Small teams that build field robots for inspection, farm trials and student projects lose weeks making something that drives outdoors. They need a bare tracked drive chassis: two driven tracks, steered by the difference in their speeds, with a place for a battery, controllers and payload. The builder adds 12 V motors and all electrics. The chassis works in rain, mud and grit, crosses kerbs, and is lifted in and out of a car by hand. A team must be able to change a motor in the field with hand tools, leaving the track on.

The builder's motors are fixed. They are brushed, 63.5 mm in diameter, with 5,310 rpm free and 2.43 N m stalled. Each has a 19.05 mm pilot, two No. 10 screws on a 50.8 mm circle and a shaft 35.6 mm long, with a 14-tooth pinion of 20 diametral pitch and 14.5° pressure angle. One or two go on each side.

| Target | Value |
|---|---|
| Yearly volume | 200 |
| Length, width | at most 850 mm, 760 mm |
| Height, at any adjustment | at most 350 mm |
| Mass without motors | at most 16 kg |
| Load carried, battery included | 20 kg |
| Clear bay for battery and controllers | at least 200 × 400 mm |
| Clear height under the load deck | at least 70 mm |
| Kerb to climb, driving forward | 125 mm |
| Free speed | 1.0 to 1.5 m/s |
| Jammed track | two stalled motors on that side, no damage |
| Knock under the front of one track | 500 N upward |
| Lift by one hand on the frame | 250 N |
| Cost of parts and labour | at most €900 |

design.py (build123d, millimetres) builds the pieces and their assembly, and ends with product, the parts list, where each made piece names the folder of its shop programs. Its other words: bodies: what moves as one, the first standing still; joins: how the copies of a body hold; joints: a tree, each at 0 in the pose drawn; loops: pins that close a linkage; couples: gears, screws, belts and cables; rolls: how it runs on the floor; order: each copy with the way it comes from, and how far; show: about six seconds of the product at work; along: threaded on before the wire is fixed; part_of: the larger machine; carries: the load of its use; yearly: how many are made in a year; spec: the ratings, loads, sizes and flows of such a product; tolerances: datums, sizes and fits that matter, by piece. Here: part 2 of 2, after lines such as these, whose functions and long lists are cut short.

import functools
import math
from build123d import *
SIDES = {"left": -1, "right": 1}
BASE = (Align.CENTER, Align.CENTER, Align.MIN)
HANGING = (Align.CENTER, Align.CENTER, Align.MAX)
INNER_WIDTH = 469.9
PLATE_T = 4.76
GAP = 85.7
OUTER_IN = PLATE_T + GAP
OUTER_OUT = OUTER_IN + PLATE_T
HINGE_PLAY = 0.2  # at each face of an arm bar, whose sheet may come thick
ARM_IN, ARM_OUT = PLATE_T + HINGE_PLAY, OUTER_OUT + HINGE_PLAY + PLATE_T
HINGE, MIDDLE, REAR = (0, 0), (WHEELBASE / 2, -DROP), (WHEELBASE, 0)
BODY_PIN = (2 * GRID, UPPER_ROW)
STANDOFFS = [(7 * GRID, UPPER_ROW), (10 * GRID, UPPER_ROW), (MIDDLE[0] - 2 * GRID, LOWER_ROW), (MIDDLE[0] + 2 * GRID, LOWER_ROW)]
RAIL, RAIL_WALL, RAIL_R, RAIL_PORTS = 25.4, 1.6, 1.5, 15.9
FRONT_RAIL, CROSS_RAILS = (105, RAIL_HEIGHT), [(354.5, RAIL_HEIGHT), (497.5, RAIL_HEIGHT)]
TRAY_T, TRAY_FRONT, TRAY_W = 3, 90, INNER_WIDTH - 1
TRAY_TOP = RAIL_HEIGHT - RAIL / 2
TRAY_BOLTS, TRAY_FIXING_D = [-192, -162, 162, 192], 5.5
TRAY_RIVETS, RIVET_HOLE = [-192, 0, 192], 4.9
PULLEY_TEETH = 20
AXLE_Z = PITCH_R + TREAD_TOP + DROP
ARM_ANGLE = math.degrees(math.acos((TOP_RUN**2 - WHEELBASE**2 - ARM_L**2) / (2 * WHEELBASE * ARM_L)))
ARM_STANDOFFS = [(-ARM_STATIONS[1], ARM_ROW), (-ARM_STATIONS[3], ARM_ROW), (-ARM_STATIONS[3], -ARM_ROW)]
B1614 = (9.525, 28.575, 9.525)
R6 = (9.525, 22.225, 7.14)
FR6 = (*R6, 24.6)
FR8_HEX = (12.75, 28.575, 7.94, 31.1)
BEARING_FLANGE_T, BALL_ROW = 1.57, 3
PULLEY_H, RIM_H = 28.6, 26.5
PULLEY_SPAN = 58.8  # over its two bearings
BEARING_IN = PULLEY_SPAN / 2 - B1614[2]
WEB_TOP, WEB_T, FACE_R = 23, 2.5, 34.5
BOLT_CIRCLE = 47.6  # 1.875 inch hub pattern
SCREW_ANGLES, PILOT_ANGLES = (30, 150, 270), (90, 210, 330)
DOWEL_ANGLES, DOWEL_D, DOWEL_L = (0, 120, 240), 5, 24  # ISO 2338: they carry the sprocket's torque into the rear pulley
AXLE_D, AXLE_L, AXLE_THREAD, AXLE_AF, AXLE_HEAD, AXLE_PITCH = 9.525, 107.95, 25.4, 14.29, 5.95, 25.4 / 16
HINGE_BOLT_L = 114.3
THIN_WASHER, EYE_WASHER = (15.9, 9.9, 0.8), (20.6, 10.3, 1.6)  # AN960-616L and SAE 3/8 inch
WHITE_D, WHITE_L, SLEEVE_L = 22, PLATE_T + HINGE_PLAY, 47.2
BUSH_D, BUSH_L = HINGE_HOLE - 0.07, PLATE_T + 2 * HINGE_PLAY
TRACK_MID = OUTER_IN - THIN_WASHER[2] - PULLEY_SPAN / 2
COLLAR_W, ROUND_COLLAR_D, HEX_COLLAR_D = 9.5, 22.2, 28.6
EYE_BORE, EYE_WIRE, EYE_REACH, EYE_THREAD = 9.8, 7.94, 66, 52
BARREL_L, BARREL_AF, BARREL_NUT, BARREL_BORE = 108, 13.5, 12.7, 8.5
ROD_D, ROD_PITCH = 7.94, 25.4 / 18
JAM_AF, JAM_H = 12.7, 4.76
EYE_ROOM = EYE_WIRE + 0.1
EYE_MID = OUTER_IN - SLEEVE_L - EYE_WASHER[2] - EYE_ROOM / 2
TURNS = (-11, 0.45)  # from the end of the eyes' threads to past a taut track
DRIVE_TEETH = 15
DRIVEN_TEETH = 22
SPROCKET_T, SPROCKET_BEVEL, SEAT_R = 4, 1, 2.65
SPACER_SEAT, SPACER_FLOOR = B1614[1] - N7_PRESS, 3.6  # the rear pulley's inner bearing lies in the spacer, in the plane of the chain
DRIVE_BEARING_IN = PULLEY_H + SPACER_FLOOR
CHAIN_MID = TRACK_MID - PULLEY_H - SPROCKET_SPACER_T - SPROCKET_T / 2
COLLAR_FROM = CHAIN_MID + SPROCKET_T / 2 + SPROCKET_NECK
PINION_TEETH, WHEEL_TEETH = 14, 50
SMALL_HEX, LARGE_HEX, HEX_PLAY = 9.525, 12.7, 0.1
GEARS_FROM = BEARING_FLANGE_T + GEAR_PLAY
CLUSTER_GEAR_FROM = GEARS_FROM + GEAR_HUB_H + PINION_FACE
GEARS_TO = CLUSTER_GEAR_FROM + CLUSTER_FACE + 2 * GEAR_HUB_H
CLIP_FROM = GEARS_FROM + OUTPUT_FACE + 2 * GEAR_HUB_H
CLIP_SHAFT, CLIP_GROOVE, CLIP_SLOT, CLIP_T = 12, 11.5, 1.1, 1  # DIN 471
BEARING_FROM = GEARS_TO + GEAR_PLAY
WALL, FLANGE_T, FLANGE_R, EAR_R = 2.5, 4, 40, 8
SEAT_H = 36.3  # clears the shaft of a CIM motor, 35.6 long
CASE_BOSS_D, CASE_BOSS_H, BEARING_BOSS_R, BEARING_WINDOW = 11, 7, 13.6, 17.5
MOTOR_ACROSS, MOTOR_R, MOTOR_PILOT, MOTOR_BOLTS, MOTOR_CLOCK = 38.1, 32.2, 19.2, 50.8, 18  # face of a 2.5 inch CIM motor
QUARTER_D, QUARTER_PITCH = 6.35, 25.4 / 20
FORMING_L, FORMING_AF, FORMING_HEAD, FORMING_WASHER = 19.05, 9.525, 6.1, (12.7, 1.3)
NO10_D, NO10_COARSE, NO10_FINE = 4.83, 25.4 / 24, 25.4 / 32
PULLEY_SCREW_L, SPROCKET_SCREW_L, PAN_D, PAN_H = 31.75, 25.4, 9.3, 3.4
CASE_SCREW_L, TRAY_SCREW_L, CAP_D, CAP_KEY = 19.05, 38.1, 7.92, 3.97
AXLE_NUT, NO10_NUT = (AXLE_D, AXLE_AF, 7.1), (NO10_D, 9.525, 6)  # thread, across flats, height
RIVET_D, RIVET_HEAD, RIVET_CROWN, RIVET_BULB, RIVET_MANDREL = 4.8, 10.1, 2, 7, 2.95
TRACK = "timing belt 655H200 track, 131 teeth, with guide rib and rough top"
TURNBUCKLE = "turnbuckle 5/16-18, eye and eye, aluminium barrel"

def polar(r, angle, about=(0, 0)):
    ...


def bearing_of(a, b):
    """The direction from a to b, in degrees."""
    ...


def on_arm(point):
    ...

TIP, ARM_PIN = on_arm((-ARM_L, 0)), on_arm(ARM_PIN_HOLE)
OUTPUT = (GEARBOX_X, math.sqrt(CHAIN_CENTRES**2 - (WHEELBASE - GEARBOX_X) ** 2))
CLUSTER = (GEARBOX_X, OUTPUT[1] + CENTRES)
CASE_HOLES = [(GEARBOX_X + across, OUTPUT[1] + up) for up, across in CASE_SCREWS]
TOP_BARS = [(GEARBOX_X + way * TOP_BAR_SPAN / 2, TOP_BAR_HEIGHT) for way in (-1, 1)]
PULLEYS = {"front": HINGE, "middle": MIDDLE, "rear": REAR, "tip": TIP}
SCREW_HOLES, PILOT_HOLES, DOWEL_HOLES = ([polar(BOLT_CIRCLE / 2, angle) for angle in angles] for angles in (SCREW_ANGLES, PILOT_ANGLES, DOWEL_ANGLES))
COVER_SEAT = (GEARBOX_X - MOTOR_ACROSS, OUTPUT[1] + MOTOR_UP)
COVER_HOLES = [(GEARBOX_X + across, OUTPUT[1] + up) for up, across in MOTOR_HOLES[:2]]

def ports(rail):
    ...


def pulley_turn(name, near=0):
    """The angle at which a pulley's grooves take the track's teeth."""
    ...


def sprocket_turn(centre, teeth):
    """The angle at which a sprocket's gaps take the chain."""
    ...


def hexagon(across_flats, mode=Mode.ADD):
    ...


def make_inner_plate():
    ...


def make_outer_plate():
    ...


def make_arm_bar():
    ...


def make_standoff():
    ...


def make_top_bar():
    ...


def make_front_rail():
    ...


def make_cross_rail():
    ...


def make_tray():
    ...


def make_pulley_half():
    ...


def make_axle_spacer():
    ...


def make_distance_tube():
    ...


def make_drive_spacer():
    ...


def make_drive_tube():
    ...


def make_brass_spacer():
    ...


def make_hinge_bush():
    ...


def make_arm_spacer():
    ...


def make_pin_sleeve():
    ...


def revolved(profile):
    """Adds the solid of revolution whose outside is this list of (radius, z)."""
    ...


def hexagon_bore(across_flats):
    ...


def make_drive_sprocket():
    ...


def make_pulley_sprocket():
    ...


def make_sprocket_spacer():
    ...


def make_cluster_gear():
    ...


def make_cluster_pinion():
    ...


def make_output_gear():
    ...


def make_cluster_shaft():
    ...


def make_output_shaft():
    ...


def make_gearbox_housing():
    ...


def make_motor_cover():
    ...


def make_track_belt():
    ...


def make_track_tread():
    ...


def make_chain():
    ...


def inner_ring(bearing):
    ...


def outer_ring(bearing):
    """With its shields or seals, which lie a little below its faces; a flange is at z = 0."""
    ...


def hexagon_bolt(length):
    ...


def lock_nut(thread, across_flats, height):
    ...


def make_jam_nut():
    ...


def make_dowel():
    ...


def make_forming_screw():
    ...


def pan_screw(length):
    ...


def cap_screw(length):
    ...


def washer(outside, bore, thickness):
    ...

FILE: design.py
def collar(outside, hexagonal):
    """A slit collar with its clamp screw, whose head lies in a pocket."""
    screw_at, head_d = outside / 2 - 3.6, 5.7
    with BuildPart() as ring:
        Cylinder(outside / 2, COLLAR_W, align=BASE)
        chamfer(ring.edges().filter_by(GeomType.CIRCLE), 0.5)
        if hexagonal:
            hexagon_bore(LARGE_HEX)
        else:
            Hole(AXLE_D / 2)
        Box(outside, 1.2, COLLAR_W, align=(Align.MIN, Align.CENTER, Align.MIN), mode=Mode.SUBTRACT)
        with Locations(Plane((screw_at, 2.5, COLLAR_W / 2), z_dir=(0, 1, 0))):
            Cylinder(head_d / 2 + 0.4, outside, align=BASE, mode=Mode.SUBTRACT)
            Cylinder(head_d / 2, 3.5, align=BASE)
            Cylinder(1.75, 6, align=HANGING)
    return ring.part


def make_turnbuckle_eye():
    with BuildPart() as eye:
        Torus((EYE_BORE + EYE_WIRE) / 2, EYE_WIRE / 2, rotation=(0, 0, 180))
        with Locations(Plane.YZ.offset(EYE_BORE / 2 + EYE_WIRE / 2)):
            Cylinder(ROD_D / 2 - 0.3, EYE_WIRE, align=BASE)
        with Locations(Plane.YZ.offset(EYE_REACH)):
            Cylinder(ROD_D / 2, EYE_THREAD, align=HANGING)
    return eye.part


def make_turnbuckle_barrel():
    corner = BARREL_AF * 0.58
    with BuildPart() as barrel:
        revolved([(corner - 1.5, -BARREL_L / 2), (corner, 1.5 - BARREL_L / 2), (corner, BARREL_L / 2 - 1.5), (corner - 1.5, BARREL_L / 2)])
        with BuildSketch():
            hexagon(BARREL_AF)
        extrude(amount=BARREL_L / 2, both=True, mode=Mode.INTERSECT)
        Hole(ROD_D / 2)
        Cylinder(BARREL_BORE / 2, BARREL_L - 2 * BARREL_NUT, mode=Mode.SUBTRACT)
    return barrel.part


def make_circlip():
    inner, lug, width, gap = CLIP_GROOVE / 2, 3.3, 1.8, 3.3
    with BuildPart() as ring:
        with BuildSketch():
            with Locations((0, 0.2 * width)):
                Circle(inner + 0.8 * width)
            with Locations((-gap, -0.6 * inner), (gap, -0.6 * inner)):
                Rectangle(gap, inner + lug, align=(Align.CENTER, Align.MAX))
            Circle(inner + lug, mode=Mode.INTERSECT)
            Circle(inner, mode=Mode.SUBTRACT)
            Rectangle(gap, inner + 2 * lug, align=(Align.CENTER, Align.MAX), mode=Mode.SUBTRACT)
            with Locations((-gap, -6.6), (gap, -6.6)):
                Circle(0.85, mode=Mode.SUBTRACT)
        extrude(amount=CLIP_T)
    return ring.part


def make_blind_rivet():
    grip = TRAY_T + RAIL_WALL
    with BuildPart() as rivet:
        revolved([(RIVET_D / 2, -grip - RIVET_D), (RIVET_BULB / 2, -grip - 2), (RIVET_BULB / 2, -grip - 0.5), (RIVET_BULB / 2 - 0.5, -grip), (RIVET_D / 2, -grip),
                  (RIVET_D / 2, 0), (RIVET_HEAD / 2, 0), (RIVET_HEAD / 2, 0.7), (RIVET_D / 2, RIVET_CROWN)])
        with Locations((0, 0, RIVET_CROWN)):
            Hole(RIVET_MANDREL / 2, RIVET_CROWN)
    return rivet.part


# ---------------------------------------------------------------- Where each copy lies

COPIES = {}  # piece: [(side, role, place), ...]


def put(piece, side, role, centre, across, way=1, turn=0):
    """A copy whose z axis points outboard (way 1) or inboard (way -1), with its x axis at the angle turn in the side view."""
    x, z = polar(1, turn)
    plane = Plane((centre[0], SIDES[side] * (INNER_WIDTH / 2 + across), AXLE_Z + centre[1]), x_dir=(x, 0, z), z_dir=(0, SIDES[side] * way, 0))
    COPIES.setdefault(piece, []).append((side, role, Location(plane)))


def lay(piece, side, role, centre, across, thickness=0, turn=0):
    """A flat copy that reads the same way round on both sides."""
    put(piece, side, role, centre, across + thickness * (side == "right"), -SIDES[side], turn)


def put_on(piece, host, place):
    """A copy that lies at this place on the host's last copy."""
    side, role, host_place = COPIES[host][-1]
    COPIES.setdefault(piece, []).append((side, role, host_place * place))


def put_bearing(name, *where):
    put(f"{name} outer ring", *where)
    put(f"{name} inner ring", *where)


def named(piece, side=None, *roles):
    return [f"{piece}-{k}" for k, (s, role, _) in enumerate(COPIES[piece], 1) if side in (None, s) and (not roles or role in roles)]


def one(piece, side=None, *roles):
    return named(piece, side, *roles)[0]


def copies(piece, shape):
    return [place * shape for _, _, place in COPIES[piece]]


def spot(side, centre, across):
    return [centre[0], SIDES[side] * (INNER_WIDTH / 2 + across), AXLE_Z + centre[1]]


OUTPUT_TURN = sprocket_turn(OUTPUT, DRIVE_TEETH)
CLUSTER_TURN = 270 - (0.5 - (90 - OUTPUT_TURN) * WHEEL_TEETH / 360) * 360 / PINION_TEETH
PULLEY_TURNS = {"front": pulley_turn("front", 45), "middle": pulley_turn("middle"), "tip": pulley_turn("tip", 20)}
# The rear pulley is screwed to its sprocket: of the twenty turns that fit the track, it takes the one that best fits the chain.
PULLEY_TURNS["rear"] = min((pulley_turn("rear", 18 * k) for k in range(PULLEY_TEETH)),
                           key=lambda turn: abs(math.remainder(turn - sprocket_turn(REAR, DRIVEN_TEETH), 360 / DRIVEN_TEETH)))
ROD_L = math.dist(BODY_PIN, ARM_PIN)
ROD_TURN = bearing_of(BODY_PIN, ARM_PIN)
ROD_MIDDLE = polar((ROD_L + JAM_H) / 2, ROD_TURN, BODY_PIN)
ROD_AXIS = [polar(1, ROD_TURN)[0], 0, polar(1, ROD_TURN)[1]]

for side in SIDES:
    # Body and arm
    lay("Inner plate", side, "body", HINGE, 0, PLATE_T)
    lay("Outer plate", side, "body", HINGE, OUTER_IN, PLATE_T)
    lay("Arm bar", side, "outer", HINGE, ARM_IN + PLATE_T + GAP, PLATE_T, -ARM_ANGLE)
    lay("Arm bar", side, "inner", HINGE, ARM_IN, PLATE_T, -ARM_ANGLE)
    for centre in STANDOFFS:
        put("Standoff", side, "body", centre, PLATE_T)
        put("Frame screw", side, "inner", centre, 0, -1)
        put("Frame screw", side, "outer", centre, OUTER_OUT)
    for centre in map(on_arm, ARM_STANDOFFS):
        put("Standoff", side, "arm", centre, ARM_IN + PLATE_T)
        put("Frame screw", side, "inner bar", centre, ARM_IN, -1)
        put("Frame screw", side, "outer bar", centre, ARM_OUT)
    for centre in ports(FRONT_RAIL):
        put("Frame screw", side, "outer", centre, OUTER_OUT)
    for centre in TOP_BARS + ports(CROSS_RAILS[0]) + ports(CROSS_RAILS[1]):
        put("Frame screw", side, "rails", centre, PLATE_T)

    # Pulleys
    for name, centre in PULLEYS.items():
        turn, mid = PULLEY_TURNS[name], TRACK_MID - HINGE_PLAY * (name == "tip")
        inner = DRIVE_BEARING_IN if name == "rear" else BEARING_IN
        for way, half, bearing_in in ((1, f"{name} outer", BEARING_IN), (-1, f"{name} inner", inner)):
            put("Pulley half", side, half, centre, mid, way, turn)
            put_bearing("Pulley bearing", side, half, centre, mid + way * bearing_in, way)
            for angle in SCREW_ANGLES:
                put("Pulley screw", side, half, polar(BOLT_CIRCLE / 2, turn - SIDES[side] * way * angle, centre), mid + way * WEB_TOP, way)
        put("Axle washer", side, name, centre, mid + PULLEY_SPAN / 2)
        put("Drive tube" if name == "rear" else "Distance tube", side, name, centre, mid - inner)
        put({"rear": "Drive spacer", "middle": "Axle spacer"}.get(name, "Brass spacer"), side, name, centre, mid - inner - B1614[2], -1)
    put("Hinge bush", side, "inner", HINGE, PLATE_T)
    put("Hinge bush", side, "outer", HINGE, OUTER_OUT)
    put("Hinge bush", side, "tip", TIP, ARM_OUT - PLATE_T, -1)
    put("Axle washer", side, "head", HINGE, OUTER_OUT + BUSH_L)
    for name, centre, head, nut in (("rear", REAR, OUTER_OUT, 0), ("middle", MIDDLE, OUTER_OUT, 0), ("front", HINGE, OUTER_OUT + BUSH_L + THIN_WASHER[2], 0),
                                    ("tip", TIP, ARM_OUT, ARM_IN), ("body pin", BODY_PIN, OUTER_OUT, 0), ("arm pin", ARM_PIN, ARM_OUT, ARM_IN)):
        put("Hinge bolt" if name == "front" else "Axle bolt", side, name, centre, head)
        put("Axle nut", side, name, centre, nut, -1)
    lay("Track belt", side, "track", HINGE, TRACK_MID)
    lay("Track tread", side, "track", HINGE, TRACK_MID)

    # Turnbuckle
    put("Arm spacer", side, "arm pin", ARM_PIN, OUTER_IN - SLEEVE_L)
    for name, centre, face in (("body pin", BODY_PIN, OUTER_IN), ("arm pin", ARM_PIN, ARM_OUT - PLATE_T)):
        put("Pin sleeve", side, name, centre, face, -1)
        for way, place in ((1, "outer"), (-1, "inner")):
            put("Eye washer", side, f"{name} {place}", centre, EYE_MID + way * EYE_ROOM / 2, way)
        put("Pin collar", side, name, centre, EYE_MID - EYE_ROOM / 2 - EYE_WASHER[2], -1, 270)
    put("Right-hand eye", side, "rod", BODY_PIN, EYE_MID, 1, ROD_TURN)
    put("Left-hand eye", side, "rod", ARM_PIN, EYE_MID, 1, ROD_TURN + 180)
    COPIES.setdefault("Turnbuckle barrel", []).append((side, "rod", Location(Plane(spot(side, ROD_MIDDLE, EYE_MID), x_dir=(0, 1, 0), z_dir=ROD_AXIS))))
    put_on("Jam nut", "Turnbuckle barrel", Location((0, 0, -BARREL_L / 2), (180, 0, 0)))

    # Gearbox
    put("Gearbox housing", side, "gearbox", OUTPUT, 0, -1, 90)
    for centre in CASE_HOLES:
        put("Gearbox screw", side, "gearbox", centre, PLATE_T)
        put("Small nut", side, "gearbox", centre, -CASE_BOSS_H, -1, 30 + bearing_of(CLUSTER if centre[1] > OUTPUT[1] else OUTPUT, centre))
    put("Motor cover", side, "cover", COVER_SEAT, -SEAT_H, -1, bearing_of(*COVER_HOLES))
    for centre in COVER_HOLES:
        put("Gearbox screw", side, "cover", centre, WALL - SEAT_H)
        put("Small nut", side, "cover", centre, -SEAT_H - PLATE_T, -1)
    put_bearing("Hexagon bearing", side, "inner", OUTPUT, -BEARING_FLANGE_T, 1, OUTPUT_TURN)
    put_bearing("Hexagon bearing", side, "outer", OUTPUT, OUTER_IN - BEARING_FLANGE_T, 1, OUTPUT_TURN)
    put_bearing("Flanged bearing", side, "cluster", CLUSTER, -BEARING_FLANGE_T)
    put_bearing("Housing bearing", side, "cluster", CLUSTER, -BEARING_FROM, -1)
    put_bearing("Housing bearing", side, "output", OUTPUT, -BEARING_FROM, -1)
    put("Cluster shaft", side, "cluster", CLUSTER, 0, -1, CLUSTER_TURN)
    put("Cluster pinion", side, "cluster", CLUSTER, -GEARS_FROM, -1, CLUSTER_TURN)
    put("Cluster gear", side, "cluster", CLUSTER, -CLUSTER_GEAR_FROM, -1, CLUSTER_TURN)
    put("Output shaft", side, "output", OUTPUT, 0, -1, OUTPUT_TURN)
    put("Output gear", side, "output", OUTPUT, -GEARS_FROM, -1, OUTPUT_TURN)
    put("Circlip", side, "output", OUTPUT, -CLIP_FROM - (CLIP_SLOT - CLIP_T) / 2, -1)

    # Chain drive
    put("Drive sprocket", side, "output", OUTPUT, CHAIN_MID, 1, OUTPUT_TURN)
    put("Shaft collar", side, "output", OUTPUT, COLLAR_FROM, 1, OUTPUT_TURN % 60 + (60 if side == "left" else 180))
    put("Sprocket spacer", side, "rear", REAR, TRACK_MID - PULLEY_H, -1, PULLEY_TURNS["rear"])
    put("Pulley sprocket", side, "rear", REAR, CHAIN_MID, -1, PULLEY_TURNS["rear"])
    for screw, dowel in zip(PILOT_HOLES, DOWEL_HOLES):
        put_on("Sprocket screw", "Pulley sprocket", Pos(*screw, SPROCKET_T / 2))
        put_on("Drive dowel", "Pulley sprocket", Pos(*dowel, SPROCKET_T / 2 - DOWEL_L))
    lay("Chain", side, "chain", HINGE, CHAIN_MID)

for piece, centres in (("Top bar", TOP_BARS), ("Cross rail", CROSS_RAILS), ("Front rail", [FRONT_RAIL])):
    for centre in centres:
        put(piece, "left", "middle", centre, -INNER_WIDTH / 2)
TRAY_UNDER = AXLE_Z + TRAY_TOP - TRAY_T
COPIES["Tray"] = [(None, "tray", Pos(0, 0, TRAY_UNDER))]
COPIES["Tray screw"] = [(None, "tray", Pos(FRONT_RAIL[0], y, TRAY_UNDER + TRAY_T + RAIL)) for y in TRAY_BOLTS]
COPIES["Small nut"] += [(None, "tray", Location((FRONT_RAIL[0], y, TRAY_UNDER), (180, 0, 0))) for y in TRAY_BOLTS]
COPIES["Tray rivet"] = [(None, "tray", Location((x, y, TRAY_UNDER), (180, 0, 0))) for x, _ in CROSS_RAILS for y in TRAY_RIVETS]


# ---------------------------------------------------------------- Bodies, joints and order of assembly

def rings(name, side, *roles):
    return named(f"{name} outer ring", side, *roles) + named(f"{name} inner ring", side, *roles)


def bodies_of(side):
    bodies = {}
    for name in PULLEYS:
        halves = (f"{name} outer", f"{name} inner")
        bodies[f"{name} pulley"] = [copy for piece in ("Pulley half", "Pulley bearing outer ring", "Pulley screw") for copy in named(piece, side, *halves)]
    bodies["rear pulley"] += named("Sprocket spacer", side) + named("Pulley sprocket", side) + named("Sprocket screw", side) + named("Drive dowel", side)
    bodies["arm"] = named("Arm bar", side) + named("Standoff", side, "arm") + named("Frame screw", side, "inner bar", "outer bar") + [
        copy for piece in ("Axle bolt", "Axle nut", "Axle washer", "Hinge bush", "Distance tube", "Brass spacer", "Arm spacer", "Pin sleeve", "Eye washer", "Pin collar", "Pulley bearing inner ring")
        for copy in named(piece, side, "tip", "tip outer", "tip inner", "arm pin", "arm pin outer", "arm pin inner")]
    bodies["cluster"] = [one(piece, side, "cluster") for piece in ("Cluster shaft", "Cluster pinion", "Cluster gear", "Flanged bearing inner ring", "Housing bearing inner ring")]
    bodies["output"] = named("Hexagon bearing inner ring", side) + [
        one(piece, side, "output") for piece in ("Output shaft", "Output gear", "Circlip", "Drive sprocket", "Shaft collar", "Housing bearing inner ring")]
    bodies |= {"body eye": named("Right-hand eye", side), "jam nut": named("Jam nut", side), "barrel": named("Turnbuckle barrel", side), "arm eye": named("Left-hand eye", side)}
    return {f"{side} {name}": members for name, members in bodies.items()}


def joins_of(side):
    seats = [one("Sprocket spacer", side) if half == one("Pulley half", side, "rear inner") else half for half in named("Pulley half", side)]
    joins = [[ring, seat, "press"] for ring, seat in zip(named("Pulley bearing outer ring", side), seats)]
    joins += [[dowel, one("Sprocket spacer", side), "press"] for dowel in named("Drive dowel", side)]
    joins += [[ring, one("Gearbox housing", side), "press"] for ring in named("Housing bearing outer ring", side)]
    joins += [[one("Flanged bearing outer ring", side), one("Inner plate", side), "press"],
              [one("Hexagon bearing outer ring", side, "inner"), one("Inner plate", side), "press"],
              [one("Hexagon bearing outer ring", side, "outer"), one("Outer plate", side), "press"],
              [one("Shaft collar", side), one("Output shaft", side), "clamp"]]
    return joins + [[one("Pin collar", side, pin), one("Axle bolt", side, pin), "clamp"] for pin in ("body pin", "arm pin")]


def arm_swing(turns):
    """How far the arm is lowered by so many turns of the turnbuckle."""
    a, b = math.hypot(*BODY_PIN), math.hypot(*ARM_PIN)
    spread = lambda rod: math.degrees(math.acos((a**2 + b**2 - rod**2) / (2 * a * b)))
    return spread(ROD_L + 2 * ROD_PITCH * turns) - spread(ROD_L)


def joints_of(side):
    def hinge(name, centre, across, on="frame", **more):
        return {"name": f"{side} {name}", "type": "hinge", "on": on, "moves": f"{side} {name}", "at": spot(side, centre, across), "axis": [0, -1, 0], **more}

    def thread(name, on, moves, pitch, **more):
        return {"name": f"{side} {name}", "type": "screw", "on": f"{side} {on}", "moves": f"{side} {moves}", "at": spot(side, ROD_MIDDLE, EYE_MID), "axis": ROD_AXIS, "pitch": pitch, **more}

    return [hinge("cluster", CLUSTER, -GEARS_TO / 2), hinge("output", OUTPUT, CHAIN_MID),
            *[hinge(f"{name} pulley", PULLEYS[name], TRACK_MID) for name in ("rear", "middle", "front")],
            hinge("arm", HINGE, TRACK_MID, range=[arm_swing(turns) for turns in TURNS]),
            hinge("tip pulley", TIP, TRACK_MID, on=f"{side} arm"),
            hinge("body eye", BODY_PIN, EYE_MID),
            thread("jam nut", "body eye", "jam nut", ROD_PITCH, range=[360 * TURNS[0], 0]),
            # With the track off, the turnbuckle lets out to 16 turns; the range is that with the track on
            thread("turnbuckle", "body eye", "barrel", ROD_PITCH, range=[360 * turns for turns in TURNS],
                   after={f"{side} jam nut": 360 * TURNS[0]}, holds_by=[one("Jam nut", side), one("Turnbuckle barrel", side)]),
            thread("eye thread", "barrel", "arm eye", -ROD_PITCH, range=[-360 * turns for turns in TURNS[::-1]])]


def couples_of(side):
    # Track and chain run round their wheels, and the track goes slack as the arm rises; both stand on the frame
    track = [{"follows": f"{side} {name} pulley", "drive": f"{side} rear pulley", "belt": one("Track belt", side),
              "between": [one("Pulley half", side, f"{name} {half}"), one("Pulley half", side, f"rear {half}")], "ratio": 1} for name in ("middle", "front", "tip") for half in ("outer", "inner")]
    return [{"follows": f"{side} output", "drive": f"{side} cluster", "ratio": -PINION_TEETH / WHEEL_TEETH, "between": [one("Output gear", side), one("Cluster pinion", side)]},
            {"follows": f"{side} rear pulley", "drive": f"{side} output", "between": [one("Pulley sprocket", side), one("Drive sprocket", side)], "belt": one("Chain", side),
             "ratio": DRIVE_TEETH / DRIVEN_TEETH},
            *track]


def step(members, way=None, travel=40):
    return {"put": members, "from": way, "travel": travel} if way else {"put": members}


def groups_of(side):
    """What is built aside for one side: the tower with its gearbox, and the track module."""
    out, back = [0, SIDES[side], 0], [0, -SIDES[side], 0]
    groups = {"housing": [
        step(named("Gearbox housing", side)), *[step(rings("Housing bearing", side, shaft), out) for shaft in ("cluster", "output")],
        step(named("Motor cover", side), back), step(named("Gearbox screw", side, "cover"), out), step(named("Small nut", side, "cover"), back)]}
    groups["tower"] = [
        step(named("Inner plate", side)), step(rings("Hexagon bearing", side, "inner"), back), step(rings("Flanged bearing", side), back), step(named("Gearbox screw", side, "gearbox"), out),
        step(named("Output shaft", side), back, 110), step(named("Output gear", side), back), step(named("Circlip", side), back),
        step(named("Cluster shaft", side), back), step(named("Cluster pinion", side), back), step(named("Cluster gear", side), back),
        step([f"@{side} housing"], back), step(named("Small nut", side, "gearbox"), back),
        step(named("Drive sprocket", side), out, 100), step(named("Shaft collar", side), out, 100),
        step(named("Standoff", side, "body"), out), step(named("Frame screw", side, "inner"), back)]
    groups["outer plate"] = [step(named("Outer plate", side)), step(rings("Hexagon bearing", side, "outer"), back)]
    groups["sprocket spacer"] = [step(named("Sprocket spacer", side)), step(named("Drive dowel", side), back), step(rings("Pulley bearing", side, "rear inner"), back)]
    for name in PULLEYS:
        outer, inner = f"{name} outer", f"{name} inner"
        groups[f"{name} pulley"] = [
            step(named("Pulley half", side, inner)), step(named("Pulley half", side, outer), out),
            step(named("Pulley screw", side, outer), out), step(named("Pulley screw", side, inner), back)]
        # The last bearing is pressed with a flat tool on both its rings, and stops on the tube.
        if name == "rear":
            groups["rear pulley"] += [step([f"@{side} sprocket spacer"], back), step(named("Pulley sprocket", side), back), step(named("Sprocket screw", side), back),
                                      step(named("Drive tube", side), out, 60), step(rings("Pulley bearing", side, outer), out)]
        else:
            groups[f"{name} pulley"] += [step(rings("Pulley bearing", side, outer), out), step(named("Distance tube", side, name), back, 60), step(rings("Pulley bearing", side, inner), back)]
    groups["turnbuckle"] = [step(named("Right-hand eye", side)), *[step(named(piece, side), ROD_AXIS, 50) for piece in ("Jam nut", "Turnbuckle barrel", "Left-hand eye")]]

    # The module lies on its outer side with its six bolts standing up, and each piece is dropped over its bolt on to the one before.
    def dropped(piece, *roles):
        return step(named(piece, side, *roles), back, 120)

    groups["module"] = [
        step(named("Arm bar", side, "outer")), step(named("Standoff", side, "arm"), back), step(named("Frame screw", side, "outer bar"), out),
        step(named("Hinge bush", side, "outer"), out), step(named("Axle washer", side, "head"), out), step(named("Hinge bolt", side) + named("Axle bolt", side, "tip", "arm pin"), out, 120),
        step([f"@{side} outer plate"], back, 120), step(named("Axle bolt", side, "rear", "middle", "body pin"), out, 120),
        dropped("Hinge bush", "tip"), dropped("Axle washer", *PULLEYS), *[step([f"@{side} {name} pulley"], back, 120) for name in PULLEYS],
        dropped("Drive spacer"), dropped("Axle spacer"), dropped("Brass spacer"), dropped("Hinge bush", "inner"),
        dropped("Pin sleeve"), dropped("Arm spacer"), dropped("Eye washer", "body pin outer", "arm pin outer"), step([f"@{side} turnbuckle"], back, 120),
        dropped("Eye washer", "body pin inner", "arm pin inner"), dropped("Pin collar"),
        # The endless track is laid round the pulleys with the turnbuckle shortened, and tensioned last
        {"put": named("Track belt", side) + named("Track tread", side), "in_place": "wound"},
        dropped("Arm bar", "inner"), step(named("Frame screw", side, "inner bar"), back), step(named("Axle nut", side, "tip", "arm pin"), back)]
    return [{"group": f"{side} {name}", "steps": steps} for name, steps in groups.items()]


def module_steps(side):
    """The output shaft enters its outer bearing and lines up the outer plate before that is screwed down."""
    out, back = [0, SIDES[side], 0], [0, -SIDES[side], 0]
    return [step([f"@{side} module"], out, 120), step(named("Frame screw", side, "outer"), out),
            step(named("Axle nut", side, "rear", "middle", "front", "body pin"), back), {"put": named("Chain", side), "in_place": "wound"}]


def assembly_order():
    return [*groups_of("left"), *groups_of("right"),
            step(["@left tower"]), step(named("Cross rail") + named("Top bar"), [0, 1, 0]), step(named("Frame screw", "left", "rails"), [0, -1, 0]),
            step(["@right tower"], [0, 1, 0], 60), step(named("Frame screw", "right", "rails"), [0, 1, 0]), step(named("Front rail"), [0, -1, 0], 600),
            step(named("Tray"), [1, 0, 0], 450), step(named("Tray screw"), [0, 0, 1], 50), step(named("Small nut", None, "tray"), [0, 0, -1]), step(named("Tray rivet"), [0, 0, -1]),
            *module_steps("left"), *module_steps("right")]


def both(joint, value):
    return {f"{side} {joint}": value for side in SIDES}


def made(folder, material, finish):
    return {"folder": folder, "material": material, "finish": finish}


def bought(name, grams, finish="zinc steel", material="steel", **more):
    return {"bought": name, "material": material, "finish": finish, "grams": grams, **more}


def threaded(male, d, pitch, start, end):
    return [{"male": male, "d": d, "pitch": pitch, "from": [0, 0, start], "to": [0, 0, end]}]


def bearing_rings(piece, name, grams):
    return {f"{piece} outer ring": bought(name, round(0.75 * grams), "steel", "bearing steel 100Cr6"), f"{piece} inner ring": bought(name, round(0.25 * grams), "steel", "bearing steel 100Cr6")}


if __name__ == "__main__":
    assembly = Compound(children=[
        *copies("Inner plate", make_inner_plate()),  # Inner plate
        *copies("Outer plate", make_outer_plate()),  # Outer plate
        *copies("Arm bar", make_arm_bar()),  # Arm bar
        *copies("Standoff", make_standoff()),  # Standoff
        *copies("Top bar", make_top_bar()),  # Top bar
        *copies("Front rail", make_front_rail()),  # Front rail
        *copies("Cross rail", make_cross_rail()),  # Cross rail
        *copies("Tray", make_tray()),  # Tray
        *copies("Pulley half", make_pulley_half()),  # Pulley half
        *copies("Axle spacer", make_axle_spacer()),  # Axle spacer
        *copies("Distance tube", make_distance_tube()),  # Distance tube
        *copies("Drive spacer", make_drive_spacer()),  # Drive spacer
        *copies("Drive tube", make_drive_tube()),  # Drive tube
        *copies("Brass spacer", make_brass_spacer()),  # Brass spacer
        *copies("Hinge bush", make_hinge_bush()),  # Hinge bush
        *copies("Arm spacer", make_arm_spacer()),  # Arm spacer
        *copies("Pin sleeve", make_pin_sleeve()),  # Pin sleeve
        *copies("Gearbox housing", make_gearbox_housing()),  # Gearbox housing
        *copies("Motor cover", make_motor_cover()),  # Motor cover
        *copies("Cluster shaft", make_cluster_shaft()),  # Cluster shaft
        *copies("Cluster gear", make_cluster_gear()),  # Cluster gear
        *copies("Cluster pinion", make_cluster_pinion()),  # Cluster pinion
        *copies("Output shaft", make_output_shaft()),  # Output shaft
        *copies("Output gear", make_output_gear()),  # Output gear
        *copies("Drive sprocket", make_drive_sprocket()),  # Drive sprocket
        *copies("Pulley sprocket", make_pulley_sprocket()),  # Pulley sprocket
        *copies("Sprocket spacer", make_sprocket_spacer()),  # Sprocket spacer
        *copies("Track belt", make_track_belt()),  # Track belt
        *copies("Track tread", make_track_tread()),  # Track tread
        *copies("Chain", make_chain()),  # Chain
        *copies("Turnbuckle barrel", make_turnbuckle_barrel()),  # Turnbuckle barrel
        *copies("Right-hand eye", make_turnbuckle_eye()),  # Right-hand eye
        *copies("Left-hand eye", make_turnbuckle_eye()),  # Left-hand eye
        *copies("Pulley bearing outer ring", outer_ring(B1614)),  # Pulley bearing outer ring
        *copies("Pulley bearing inner ring", inner_ring(B1614)),  # Pulley bearing inner ring
        *copies("Housing bearing outer ring", outer_ring(R6)),  # Housing bearing outer ring
        *copies("Housing bearing inner ring", inner_ring(R6)),  # Housing bearing inner ring
        *copies("Flanged bearing outer ring", outer_ring(FR6)),  # Flanged bearing outer ring
        *copies("Flanged bearing inner ring", inner_ring(FR6)),  # Flanged bearing inner ring
        *copies("Hexagon bearing outer ring", outer_ring(FR8_HEX)),  # Hexagon bearing outer ring
        *copies("Hexagon bearing inner ring", inner_ring(FR8_HEX)),  # Hexagon bearing inner ring
        *copies("Shaft collar", collar(HEX_COLLAR_D, True)),  # Shaft collar
        *copies("Pin collar", collar(ROUND_COLLAR_D, False)),  # Pin collar
        *copies("Circlip", make_circlip()),  # Circlip
        *copies("Drive dowel", make_dowel()),  # Drive dowel
        *copies("Jam nut", make_jam_nut()),  # Jam nut
        *copies("Axle bolt", hexagon_bolt(AXLE_L)),  # Axle bolt
        *copies("Hinge bolt", hexagon_bolt(HINGE_BOLT_L)),  # Hinge bolt
        *copies("Axle nut", lock_nut(*AXLE_NUT)),  # Axle nut
        *copies("Axle washer", washer(*THIN_WASHER)),  # Axle washer
        *copies("Eye washer", washer(*EYE_WASHER)),  # Eye washer
        *copies("Frame screw", make_forming_screw()),  # Frame screw
        *copies("Pulley screw", pan_screw(PULLEY_SCREW_L)),  # Pulley screw
        *copies("Sprocket screw", pan_screw(SPROCKET_SCREW_L)),  # Sprocket screw
        *copies("Gearbox screw", cap_screw(CASE_SCREW_L)),  # Gearbox screw
        *copies("Tray screw", cap_screw(TRAY_SCREW_L)),  # Tray screw
        *copies("Small nut", lock_nut(*NO10_NUT)),  # Small nut
        *copies("Tray rivet", make_blind_rivet()),  # Tray rivet
    ])

product = {
    "name": "Outdoor tracked drive base",
    "yearly": 200,
    "part_of": "field robot",
    "pieces": {
        "Inner plate": made("inner_plate", "aluminium 6061-T6", "aluminium"),
        "Outer plate": made("outer_plate", "aluminium 6061-T6", "aluminium"),
        "Arm bar": made("arm_bar", "aluminium 6061-T6", "aluminium"),
        "Standoff": made("standoff", "aluminium 6061-T6", "aluminium"),
        "Top bar": made("top_bar", "aluminium 6061-T6", "aluminium"),
        "Front rail": made("front_rail", "aluminium 6063-T6", "aluminium"),
        "Cross rail": made("cross_rail", "aluminium 6063-T6", "aluminium"),
        "Tray": made("tray", "aluminium 5052-H32", "#ff5a1f paint"),
        "Pulley half": made("pulley_half", "PA6-GF30", "black plastic"),
        "Axle spacer": made("axle_spacer", "aluminium 6061-T6", "aluminium"),
        "Distance tube": made("distance_tube", "aluminium 6061-T6", "aluminium"),
        "Drive spacer": made("drive_spacer", "aluminium 6061-T6", "aluminium"),
        "Drive tube": made("drive_tube", "aluminium 6061-T6", "aluminium"),
        "Brass spacer": made("brass_spacer", "brass C360", "brass"),
        "Hinge bush": made("hinge_bush", "brass C360", "brass"),
        "Arm spacer": made("arm_spacer", "acetal (POM)", "white plastic"),
        "Pin sleeve": made("pin_sleeve", "acetal (POM)", "black plastic"),
        "Gearbox housing": made("gearbox_housing", "PA6-GF30", "black plastic"),
        "Motor cover": made("motor_cover", "aluminium 6061-T6", "aluminium"),
        "Cluster shaft": made("cluster_shaft", "alloy steel 42CrMo4", "blackened steel"),
        "Cluster pinion": made("cluster_pinion", "alloy steel 42CrMo4", "blackened steel"),
        "Output shaft": made("output_shaft", "alloy steel 42CrMo4", "zinc steel"),
        "Output gear": made("output_gear", "alloy steel 42CrMo4", "blackened steel"),
        "Drive sprocket": made("drive_sprocket", "aluminium 7075-T6", "aluminium"),
        "Pulley sprocket": made("pulley_sprocket", "aluminium 7075-T6", "aluminium"),
        "Sprocket spacer": made("sprocket_spacer", "aluminium 6061-T6", "aluminium"),
        "Cluster gear": bought("stock spur gear, 50 teeth, 20 DP, 14.5 degrees, 3/8 inch hexagon bore", 230, "blackened steel", "alloy steel 42CrMo4"),
        "Track belt": bought(TRACK, 370, "#c9ccc2 rubber", "TPU", flexible=True),
        "Track tread": bought(TRACK, 260, "#1478e6 rubber", "rubber NBR", flexible=True),
        "Chain": bought("roller chain ANSI 35, simplex, 42 pitches, with joining link", 135, "grey steel"),
        "Turnbuckle barrel": bought(TURNBUCKLE, 31, "aluminium", "aluminium", threads=[
            *threaded(False, ROD_D, ROD_PITCH, -BARREL_L / 2, BARREL_NUT - BARREL_L / 2),
            threaded(False, ROD_D, ROD_PITCH, BARREL_L / 2, BARREL_L / 2 - BARREL_NUT)[0] | {"hand": "left"}]),
        **{f"{hand.capitalize()}-hand eye": bought(TURNBUCKLE, 42, threads=[
            {"male": True, "d": ROD_D, "pitch": ROD_PITCH, "hand": hand, "from": [EYE_REACH, 0, 0], "to": [EYE_REACH - EYE_THREAD, 0, 0]}]) for hand in ("right", "left")},
        **bearing_rings("Pulley bearing", "sealed ball bearing 1614-2RS, 3/8 x 1-1/8 x 3/8 inch", 32),
        **bearing_rings("Housing bearing", "sealed ball bearing R6-2RS, 3/8 x 7/8 x 9/32 inch", 12),
        **bearing_rings("Flanged bearing", "sealed flanged ball bearing FR6-2RS, 3/8 x 7/8 x 9/32 inch", 13),
        **bearing_rings("Hexagon bearing", "flanged ball bearing FR8ZZ, 1/2 inch hexagon bore", 24),
        "Shaft collar": bought("clamp collar, 1/2 inch hexagon bore, with screw", 14, "aluminium", "aluminium"),
        "Pin collar": bought("clamp collar, 3/8 inch bore, with screw", 9, "aluminium", "aluminium"),
        "Circlip": bought("shaft circlip DIN 471 12 x 1, groove 11.5 x 1.1", 0.5, "blackened spring steel", "spring steel", flexible=True),
        "Drive dowel": {"bought": "ISO2338 5x24"},
        "Jam nut": bought("hexagon jam nut 5/16-18", 3.4, threads=threaded(False, ROD_D, ROD_PITCH, 0, JAM_H)),
        "Axle bolt": bought("hexagon bolt 3/8-16 x 4-1/4 inch, grade 8", 66, threads=threaded(True, AXLE_D, AXLE_PITCH, AXLE_THREAD - AXLE_L, -AXLE_L)),
        "Hinge bolt": bought("hexagon bolt 3/8-16 x 4-1/2 inch, grade 5", 70, threads=threaded(True, AXLE_D, AXLE_PITCH, AXLE_THREAD - HINGE_BOLT_L, -HINGE_BOLT_L)),
        # 20 N m on the axles and the hinge: 10 kN clamps spacers and inner rings to the plates, so no thread bears in a hole. Snug on the turnbuckle's pins.
        "Axle nut": bought("thin nylon-insert lock nut 3/8-16", 5, threads=threaded(False, AXLE_D, AXLE_PITCH, 0, AXLE_NUT[2])),
        "Axle washer": bought("flat washer AN960-616L, 3/8 inch", 0.8),
        "Eye washer": bought("flat washer SAE 3/8 inch", 3.1),
        "Frame screw": bought("thread-forming screw 1/4-20 x 3/4 inch, hexagon washer head", 7.5, threads=threaded(True, QUARTER_D, -QUARTER_PITCH, 0, -FORMING_L)),
        "Pulley screw": bought("thread-forming screw 10-24 x 1-1/4 inch, pan head", 4.8, threads=threaded(True, NO10_D, -NO10_COARSE, 0, -PULLEY_SCREW_L)),
        "Sprocket screw": bought("thread-forming screw 10-24 x 1 inch, pan head", 4, threads=threaded(True, NO10_D, -NO10_COARSE, 0, -SPROCKET_SCREW_L)),
        "Gearbox screw": bought("socket cap screw 10-32 x 3/4 inch", 3.6, threads=threaded(True, NO10_D, NO10_FINE, 0, -CASE_SCREW_L)),
        "Tray screw": bought("socket cap screw 10-32 x 1-1/2 inch", 6, threads=threaded(True, NO10_D, NO10_FINE, 22 - TRAY_SCREW_L, -TRAY_SCREW_L)),
        "Small nut": bought("nylon-insert lock nut 10-32", 2, threads=threaded(False, NO10_D, NO10_FINE, 0, NO10_NUT[2])),
        "Tray rivet": bought("blind rivet 4.8 x 10, dome, aluminium, grip 4 to 6", 1.2, "aluminium", "aluminium", set=True),
    },
    "bodies": {"frame": ["Inner plate-1"], **bodies_of("left"), **bodies_of("right")},
    "joins": joins_of("left") + joins_of("right"),
    # Two bearing seats must come out tight: the outer plate's alone holds its bearing, and the spacer's turns under the chain's pull.
    "tolerances": {"Outer plate": {"features": [{"at": [*OUTPUT, PLATE_T / 2], "size": "JS6"}]},
                   "Sprocket spacer": {"features": [{"at": [0, 0, SPACER_FLOOR + B1614[2] / 2], "d": SPACER_SEAT, "size": "JS7"}]}},
    "joints": joints_of("left") + joints_of("right"),
    # One pin a side closes the loop; it is given at both faces of the eye, which its washers hold square
    "loops": [{"between": [f"{side} arm eye", f"{side} arm"], "at": spot(side, ARM_PIN, EYE_MID + way * EYE_WIRE / 2), "axis": [0, 1, 0]} for side in SIDES for way in (-1, 1)],
    "couples": couples_of("left") + couples_of("right"),
    "rolls": {"along": [-1, 0, 0], "wheels": [[f"{side} middle pulley", one("Pulley half", side, "middle outer")] for side in SIDES], "driven_by": "left middle pulley"},
    "order": assembly_order(),
    "show": [{"move": both("jam nut", -360), "seconds": 0.3}, {"move": both("turnbuckle", -120), "seconds": 0.5},
             {"move": both("turnbuckle", 0), "seconds": 0.5}, {"move": both("jam nut", 0), "seconds": 0.3},
             {"move": both("cluster", -3600), "seconds": 2.5}, {"move": both("cluster", 0), "seconds": 2.2}],
    "carries": [{"on": ["Tray-1"], "newtons": 200}],  # an estimate: battery, controllers and payload
    # This is the bare base, with its rear motor seats empty and the front ones covered: it has no drives and no cables. The builder's motors, with their stock pinions, turn the cluster gears.
    # Loads: two stalled 2.5 inch motors a side, a lift by one top bar, and a knock under one tip.
    "spec": {"grams": 14300,
             "mates": [[copy, f"PCD {MOTOR_BOLTS}"] for copy in named("Gearbox housing")],
             "loads": [{"joint": f"{side} output", "newton_metres": 62} for side in SIDES] + [
                 {"on": "Top bar-1", "newtons": 250, "way": [0, 0, 1]},
                 {"on": one("Axle bolt", "left", "tip"), "newtons": 500, "way": [0, 0, 1]}]},
}
